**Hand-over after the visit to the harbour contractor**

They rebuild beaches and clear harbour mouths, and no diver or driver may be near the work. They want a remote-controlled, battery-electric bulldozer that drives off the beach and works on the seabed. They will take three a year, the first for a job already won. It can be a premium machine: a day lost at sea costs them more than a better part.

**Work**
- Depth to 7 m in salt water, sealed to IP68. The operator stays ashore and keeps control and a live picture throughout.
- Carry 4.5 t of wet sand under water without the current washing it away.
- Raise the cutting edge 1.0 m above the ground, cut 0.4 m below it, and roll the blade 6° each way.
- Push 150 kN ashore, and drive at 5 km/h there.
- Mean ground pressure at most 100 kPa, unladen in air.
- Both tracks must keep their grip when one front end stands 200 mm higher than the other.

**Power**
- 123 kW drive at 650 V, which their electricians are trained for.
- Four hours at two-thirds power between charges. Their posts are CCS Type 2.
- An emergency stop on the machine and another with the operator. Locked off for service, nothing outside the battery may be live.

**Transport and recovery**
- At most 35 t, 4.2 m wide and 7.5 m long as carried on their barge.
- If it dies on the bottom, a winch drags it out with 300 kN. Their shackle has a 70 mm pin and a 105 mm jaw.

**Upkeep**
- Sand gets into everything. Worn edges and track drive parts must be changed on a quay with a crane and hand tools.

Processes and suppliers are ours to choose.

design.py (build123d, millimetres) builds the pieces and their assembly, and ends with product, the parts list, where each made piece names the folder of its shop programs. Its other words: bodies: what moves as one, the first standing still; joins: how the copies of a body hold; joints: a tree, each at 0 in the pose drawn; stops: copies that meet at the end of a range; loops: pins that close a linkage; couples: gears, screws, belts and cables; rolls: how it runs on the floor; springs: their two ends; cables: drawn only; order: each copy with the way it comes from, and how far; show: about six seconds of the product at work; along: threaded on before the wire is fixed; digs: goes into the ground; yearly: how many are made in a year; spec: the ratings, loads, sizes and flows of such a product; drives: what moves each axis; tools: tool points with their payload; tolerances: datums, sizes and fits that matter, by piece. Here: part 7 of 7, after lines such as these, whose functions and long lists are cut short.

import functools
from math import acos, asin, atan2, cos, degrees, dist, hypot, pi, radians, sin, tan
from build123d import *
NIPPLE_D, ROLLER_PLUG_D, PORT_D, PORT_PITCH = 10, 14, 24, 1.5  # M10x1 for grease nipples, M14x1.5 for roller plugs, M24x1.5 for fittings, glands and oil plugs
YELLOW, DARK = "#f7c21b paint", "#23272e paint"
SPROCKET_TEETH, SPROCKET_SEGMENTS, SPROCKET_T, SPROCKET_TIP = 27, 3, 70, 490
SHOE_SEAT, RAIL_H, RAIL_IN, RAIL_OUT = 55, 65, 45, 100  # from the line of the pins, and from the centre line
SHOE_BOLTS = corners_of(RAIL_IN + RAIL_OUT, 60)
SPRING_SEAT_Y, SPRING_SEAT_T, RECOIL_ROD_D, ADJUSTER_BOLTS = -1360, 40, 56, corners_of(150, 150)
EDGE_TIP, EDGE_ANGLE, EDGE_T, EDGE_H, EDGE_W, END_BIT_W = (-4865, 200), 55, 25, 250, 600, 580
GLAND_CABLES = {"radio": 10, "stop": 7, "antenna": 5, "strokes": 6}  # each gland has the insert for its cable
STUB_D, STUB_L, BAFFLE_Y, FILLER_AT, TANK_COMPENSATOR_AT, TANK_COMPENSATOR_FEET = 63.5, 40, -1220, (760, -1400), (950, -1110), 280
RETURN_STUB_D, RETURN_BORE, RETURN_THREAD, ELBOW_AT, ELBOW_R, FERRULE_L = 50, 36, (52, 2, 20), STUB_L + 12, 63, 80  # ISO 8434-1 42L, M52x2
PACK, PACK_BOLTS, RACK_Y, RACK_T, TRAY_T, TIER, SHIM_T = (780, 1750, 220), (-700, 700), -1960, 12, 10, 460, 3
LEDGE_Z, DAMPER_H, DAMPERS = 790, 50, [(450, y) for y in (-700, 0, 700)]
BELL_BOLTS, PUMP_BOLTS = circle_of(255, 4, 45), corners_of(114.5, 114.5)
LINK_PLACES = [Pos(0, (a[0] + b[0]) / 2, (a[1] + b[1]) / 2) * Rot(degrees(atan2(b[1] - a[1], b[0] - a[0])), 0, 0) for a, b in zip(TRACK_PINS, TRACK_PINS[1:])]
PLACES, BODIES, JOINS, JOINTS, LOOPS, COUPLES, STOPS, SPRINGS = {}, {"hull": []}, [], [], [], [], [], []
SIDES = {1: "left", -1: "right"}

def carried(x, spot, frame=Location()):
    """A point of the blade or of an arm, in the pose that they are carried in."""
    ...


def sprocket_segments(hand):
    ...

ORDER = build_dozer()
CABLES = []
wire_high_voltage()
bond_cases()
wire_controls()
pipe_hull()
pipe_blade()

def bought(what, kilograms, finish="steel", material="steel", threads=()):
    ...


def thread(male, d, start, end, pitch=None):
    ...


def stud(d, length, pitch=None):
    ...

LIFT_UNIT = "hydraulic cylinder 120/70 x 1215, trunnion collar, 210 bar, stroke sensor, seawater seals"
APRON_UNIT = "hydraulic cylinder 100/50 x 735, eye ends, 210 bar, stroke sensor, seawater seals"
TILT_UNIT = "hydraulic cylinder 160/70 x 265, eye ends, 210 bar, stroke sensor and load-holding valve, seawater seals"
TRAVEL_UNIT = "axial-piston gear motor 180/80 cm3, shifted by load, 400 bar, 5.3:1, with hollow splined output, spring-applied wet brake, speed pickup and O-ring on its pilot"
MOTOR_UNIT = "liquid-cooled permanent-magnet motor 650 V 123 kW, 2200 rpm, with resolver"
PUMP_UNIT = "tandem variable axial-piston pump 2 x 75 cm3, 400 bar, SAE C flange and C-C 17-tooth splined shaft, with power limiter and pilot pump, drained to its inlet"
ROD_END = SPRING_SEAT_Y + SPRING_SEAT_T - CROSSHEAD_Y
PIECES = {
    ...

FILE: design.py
    "Wheel inner ring": bought("cylindrical roller bearing NJ 1024, 120 x 180 x 28", 0.7, "ground steel"),
    "Wheel outer ring": bought("cylindrical roller bearing NJ 1024, 120 x 180 x 28", 1.8, "ground steel"),
    "Planet inner ring": bought("full-complement cylindrical roller bearing SL18 5012, 60 x 95 x 46", 0.35, "ground steel"),
    "Planet outer ring": bought("full-complement cylindrical roller bearing SL18 5012, 60 x 95 x 46", 0.9, "ground steel"),
    "Link ball": bought("maintenance-free spherical plain bearing GE60FW-2RS", 1.2),
    "Link race": bought("maintenance-free spherical plain bearing GE60FW-2RS", 0.9),
    "Trunnion ball": bought("maintenance-free spherical plain bearing GE80FW-2RS", 2.1),
    "Trunnion race": bought("maintenance-free spherical plain bearing GE80FW-2RS", 1.5),
    "Hub bearing cone": bought("taper roller bearing 32032 X, 160 x 240 x 51", 5.6, "ground steel"),
    "Hub bearing cup": bought("taper roller bearing 32032 X, 160 x 240 x 51", 2.2, "ground steel"),
    "Hub seal": bought("floating metal face seal 220 x 260, one half with its toric ring", 1.3, material="cast iron"),
    "Roller seal": bought("floating metal face seal 73 x 92, one half with its toric ring", 0.14, material="cast iron"),
    "Idler seal": bought("floating metal face seal 100 x 120, one half with its toric ring", 0.2, material="cast iron"),
    "Pivot seal": bought("axial face seal 167 x 186 x 6.5", 0.04, "black rubber", "rubber NBR"),
    "Swing seal": bought("axial face seal 137 x 156 x 6.5", 0.035, "black rubber", "rubber NBR"),
    "Yoke seal": bought("axial face seal 89 x 108 x 6.5", 0.02, "black rubber", "rubber NBR"),
    "Apron pin seal": bought("shaft seal 90 x 110 x 12", 0.06, "black rubber", "rubber NBR"),
    "Track chain": bought("sealed and lubricated track chain 8856 mm long, pitch 216, with master pin", 830, "#3a352f paint",
                          threads=[thread(False, 20, (at * Pos(*spot, -SHOE_SEAT)).position, (at * Pos(*spot, 40 - SHOE_SEAT)).position) for at in LINK_PLACES for spot in SHOE_BOLTS]),
    "Track adjuster": bought("grease track adjuster with spring seat and M56 tie rod", 90, threads=[thread(True, RECOIL_ROD_D, (0, 0, ROD_END + 60), (0, 0, ROD_END - 150), 5.5)]),
    "Travel motor case": bought(TRAVEL_UNIT, 66, "grey paint"),
    "Travel motor shaft": bought(TRAVEL_UNIT, 6.3),
    "Lift barrel": bought(LIFT_UNIT, 66, YELLOW),
    "Lift rod": bought(LIFT_UNIT, 52, "chrome"),
    "Apron barrel": bought(APRON_UNIT, 34, YELLOW),
    "Apron rod": bought(APRON_UNIT, 21, "chrome"),
    "Tilt barrel": bought(TILT_UNIT, 38, YELLOW),
    "Tilt rod": bought(TILT_UNIT, 30, "chrome"),
    "Electric motor shaft": bought(MOTOR_UNIT, 7.5),
    "Electric motor": bought(MOTOR_UNIT, 222, "grey paint",
                             threads=[thread(False, 12, (*spot, 0), (*spot, -25)) for spot in BELL_BOLTS]),
    "Coupling": bought("flexible jaw coupling size 65, 98 Shore A, 940 N m, one hub keyed 55, one splined SAE 17T 12/24", 11),
    "Pump stack": bought(PUMP_UNIT, 60, "black paint", "cast iron"),
    "Pump shaft": bought(PUMP_UNIT, 3.2),
    "Valve block": bought("proportional valve block, six sections with load-holding, relief and make-up valves, thermostatic fan section, brake release and return filter, 24 V coils, 400 bar", 160, "black paint", "cast iron"),
    "Oil cooler": bought("submersible finned cooler, 19 m2, oil and glycol circuits, 40 kW, with two oil-driven fans", 110, "copper", "copper"),
    "Compensator": bought("subsea oil compensator 8 L, 35 kPa", 16, YELLOW, "stainless steel 316"),
    "Tank compensator": bought("subsea oil compensator 28 L, 35 kPa, with flange O-ring, bleed and relief valves", 38, YELLOW, "stainless steel 316"),
    "Level gauge": bought("oil level gauge, 127 mm centres", 0.2, "grey plastic", "PA6"),
    "Bulkhead fitting": bought("sealed hydraulic bulkhead fitting M24x1.5, 400 bar", 0.25, material="stainless steel 316", threads=stud(PORT_D, 45, PORT_PITCH)),
    "Case fitting": bought("male stud coupling ISO 8434-1 M24x1.5 with seal", 0.15, material="stainless steel 316", threads=stud(PORT_D, 14, PORT_PITCH)),
    "Bilge outlet": bought("hull outlet M24x1.5 with non-return valve", 0.25, material="stainless steel 316", threads=stud(PORT_D, 45, PORT_PITCH)),
    "Hose manifold": bought("hydraulic junction block, six lines, 250 bar", 10, YELLOW),
    **{f"Cable penetrator {d} mm": bought(f"water-blocked marine cable gland M24x1.5, 10 bar, with insert for {d - 1} to {d + 0.5} mm cable", 0.2, material="stainless steel 316",
                                          threads=stud(PORT_D, 30, PORT_PITCH)) for d in GLAND_CABLES.values()},
    "Return stub": bought("weld-in tank coupling ISO 8434-1 42L, M52x2", 0.7, threads=[thread(True, RETURN_THREAD[0], (0, 0, RETURN_THREAD[2] - STUB_L), (0, 0, -STUB_L), RETURN_THREAD[1])]),
    "Return hose end": bought("swaged 90 degree hose end DN38 with O-ring cone and swivel nut, 42L, M52x2", 0.9, "zinc steel",
                              threads=[thread(False, RETURN_THREAD[0], (0, 0, RETURN_THREAD[2] - 3 - STUB_L), (0, 0, -STUB_L), RETURN_THREAD[1])]),
    "Hinge screw": bought("shoulder screw ISO 7379, 16 x 16, M12, stainless", 0.075, material="stainless steel 316", threads=stud(12, 18)),
    "Master switch": bought("lockable two-pole master switch 24 V 100 A, IP68, with flange O-ring", 1.5, "red plastic", "PA6"),
    "Burst disc": bought("burst disc DN80 in a flanged holder with O-ring, opens outward at 40 kPa, supported for 2 bar from outside", 3, material="stainless steel 316"),
    "Gas sensor": bought("battery off-gas detector 24 V 2 W, hydrogen, carbon monoxide and electrolyte vapour", 0.4, "grey plastic", "PA6"),
    "Depth sensor": bought("pressure sensor 0-10 bar, 24 V, M24x1.5", 0.3, material="stainless steel 316", threads=stud(PORT_D, 20, PORT_PITCH)),
    "Bilge pump": bought("diaphragm bilge pump 24 V 60 W, 1.5 bar, with level switch", 2, "red plastic", "PP"),
    "Anode": bought("bolt-on aluminium anode 1.8 kg", 1.8, "aluminium", "aluminium"),
    "Rack damper": bought("fail-safe cone mount with rebound washer, M20, 8 kN standing, 30 kN shock in any direction", 2.2, "black rubber", "rubber NR",
                          [thread(False, 20, (0, 0, DAMPER_H), (0, 0, DAMPER_H - 35))]),
    "Battery pack": bought("liquid-cooled lithium-ion battery pack 650 V 75 kWh with BMS protection, two contactors, fuse, service plug and thermistors", 480, "#3c4046 paint", "aluminium",
                           [thread(False, 16, (s * PACK[0] / 2, y, PACK[2] / 2), (s * (PACK[0] / 2 - 30), y, PACK[2] / 2)) for s in SIDES for y in PACK_BOLTS]),
    "Distribution unit": bought("power distribution unit 750 V 400 A with drive and charge contactors, fuses, insulation monitor and data link", 24, "aluminium", "aluminium"),
    "Inverter": bought("liquid-cooled motor inverter 750 V 350 A with two-channel safe torque off", 20, "aluminium", "aluminium"),
    "Converter": bought("DC-DC converter 650 V to 24 V 2 kW", 5, "aluminium", "aluminium"),
    "Grade computer": bought("grade control computer 24 V 30 W with RTK receiver and inertial unit", 1.6, "black paint", "aluminium"),
    "Battery chiller": bought("battery temperature unit 650 V 5 kW with coolant pump", 48, "green paint", "aluminium"),
    "Standby battery": bought("LiFePO4 battery 24 V 45 Ah with BMS protection, fuse and thermistor", 12, "black plastic", "PP"),
    "Standby charger": bought("DC UPS module 24 V 30 A with fused output and 10 A LiFePO4 charger", 1.4, "aluminium", "aluminium"),
    "Safety relay": bought("two-channel safety relay 24 V 3 W, PL e, with cross-fault detection and force-guided 16 A contacts", 0.9, "yellow plastic", "PA6"),
    "Charge controller": bought("CCS vehicle charge controller 24 V 5 W, ISO 15118, with battery master", 0.6, "black paint", "aluminium"),
    "Charge inlet": bought("CCS Type 2 charge inlet 750 V 200 A with flange O-ring and watertight cap", 2.5, "black plastic", "PA6"),
    "Stop button": bought("emergency stop button 22 mm, 60 mm head, 2 NC, IP68", 0.15, "red plastic", "PA6", stud(22, 20, 1.5)),
    "Stop button nut": bought("panel nut M22x1.5", 0.02, threads=[thread(False, 22, (0, 0, 0), (0, 0, 8), 1.5)]),
    "Radio": bought("radio control receiver and video link 24 V 20 W with two-channel stop relay", 3, YELLOW, "aluminium"),
    "Beacon": bought("LED beacon 24 V 12 W, M12 stud", 0.7, "#f2600c plastic", "PC", stud(12, 12)),
    "Camera": bought("dome camera 24 V 6 W, M12 stud", 0.4, "black plastic", "PC", stud(12, 12)),
    "Satellite antenna": bought("active GNSS antenna, TNC socket, M12 stud", 0.5, "dark grey plastic", "ASA", stud(12, 12)),
    "Aerial": bought("radio aerial 2.4 GHz, M12 stud", 0.1, "dark grey plastic", "ASA", stud(12, 12)),
}


def pose(seconds, travel, lift, apron, tilt=0):
    """One move of the work cycle; travel is in links of the chain."""
    turn = travel * 720 / SPROCKET_TEETH
    return {"move": {"left sprocket": turn, "right sprocket": turn, "lift": lift, "tilt": tilt, "apron": apron, "equalizer": 0}, "seconds": seconds}


product = {
    "name": "Battery-electric amphibious bulldozer",
    "yearly": 3,
    "pieces": PIECES,
    "bodies": BODIES,
    "joins": JOINS,
    # The right arm's pads hold it upright in the blade's fork, so it rolls with the blade on its trunnion ball; "lift" is that ball's turn about its stub, "tilt" the blade's about the arm's pin.
    # The right apron cylinder stands on the arm that swings for tilt, so it has a valve section of its own and follows the left one, which holds the apron.
    # Past 5.5 degrees of tilt the controller limits the apron to 60 degrees, where that cylinder is nearly shut.
    "joints": JOINTS,
    "loops": LOOPS,
    "couples": COUPLES,
    "stops": STOPS,
    # Recoil: the two springs give 206 kN fitted and 264 kN at the stop; reversing puts 171 kN on the idler at rated torque, 256 kN at peak.
    "springs": SPRINGS,
    # Travel: 180 cm3 at 380 bar through 5.3 x 60/17 x 73/23 gives 60 kN m; 80 cm3 at 165 L/min gives 5.7 km/h.
    "drives": [
        *({"joint": f"{hand} sprocket", "by": [f"Travel motor case-{k}", f"Travel motor shaft-{k}"], "rated": 40000, "peak": 60000, "speed": 195, "brake": True} for k, hand in enumerate(SIDES.values(), 1)),
        {"joint": "lift", "by": ["Lift barrel-2", "Lift rod-2"], "rated": 560000, "peak": 640000, "speed": 6, "brake": True},
        {"joint": "tilt", "by": ["Tilt barrel-1", "Tilt rod-1"], "rated": 167000, "peak": 192000, "speed": 5, "brake": True},
        {"joint": "apron", "by": ["Apron barrel-1", "Apron rod-1"], "rated": 58000, "peak": 66000, "speed": 14, "brake": True},
    ],
    "tools": [{"on": "Cutting edge-2", "at": list(carried(0, EDGE_TIP)), "payload_kg": 4500}],
    "rolls": {"along": [0, -1, 0], "wheels": [[f"{hand} sprocket", *sprocket_segments(hand)] for hand in SIDES.values()], "driven_by": "left sprocket"},
    "digs": [copy for body in ("blade", "apron", "right arm") for copy in BODIES[body]],
    # Supply rails
    #   650 V, 200 A: six packs (fused, 40 A each; their plugs and service plugs lie behind the right door) meet in the distribution unit. It feeds the chiller (8 A) and the
    #     converter (4 A) through fuses and the inverter through the drive contactor. The charge controller reads the packs and the inlet's pilot, and closes the charge contactor.
    #   The lockable master switch on the tail parts the standby battery's plus lead with one pole, and with the other the interlock of the charge controller, which holds the
    #     packs' own contactors. Switched off, nothing outside the packs is live and nothing drains the standby battery. The gas sensor drops the same contactors.
    #   24 V, 18 A at most: from the converter through the standby charger, which charges the standby battery at 10 A and changes over to it, to the board's 30 A plug and 25 A fuse.
    #     Branch fuses: safety relay 10 A, each bilge pump 5 A, mast 3 A, units in the hull 3 A, stroke sensors 2 A, speed and depth sensors 2 A.
    #   24 V safe, 5 A in use, 9 A at most: through two contacts in series in the safety relay, which watches both channels of the stop button and of the radio's stop, each on a
    #     cable of its own. It feeds the valve coils, the brake release and the drive contactor; two more contacts go to the inverter's safe torque off, and a third tells the controller.
    #   5 V, 0.1 A: the board's regulator, for its controller and bus driver.
    # Motor: inverter, three-core cable; resolver: inverter, its own cable. Inverter, contactors (with pack and insulation data) and grade computer: the board's plugs of those names.
    # Travel motors, their brakes and the cylinders: two hoses each (a brake and a case drain, one) from the valve block, whose thirteen coils the plug "valves" drives.
    # Cooler fans: two hoses from the valve block's fan section, which a wax element opens from 55 C. The pilot pump feeds the spools and the brake release through a hose of its own.
    # Speed pickups, stroke sensors, depth sensor and bilge pumps: the plugs of those names. Satellite antenna: a coaxial cable down the conduit to the grade computer.
    # Radio, beacon, camera and aerials: the plug "mast", up the conduit to the radio and on from there. Each cable has all its cores; blue hoses are twin coolant hoses.
    "cables": CABLES,
    "order": ORDER,
    "tolerances": {"together": [["Drum", "Ring gear"]]},
    "show": [pose(1.2, 0, -9, 65), pose(1.6, 8, -12, 65), pose(0.8, 10, -9, 0), pose(1.2, 15, 10, 0), pose(0.8, 15, 3, 60, 7), pose(1.4, 0, 0, 0)],
    "spec": {"grams": 29000000, "volts": 650, "watts": 123000, "ip": 68},
}
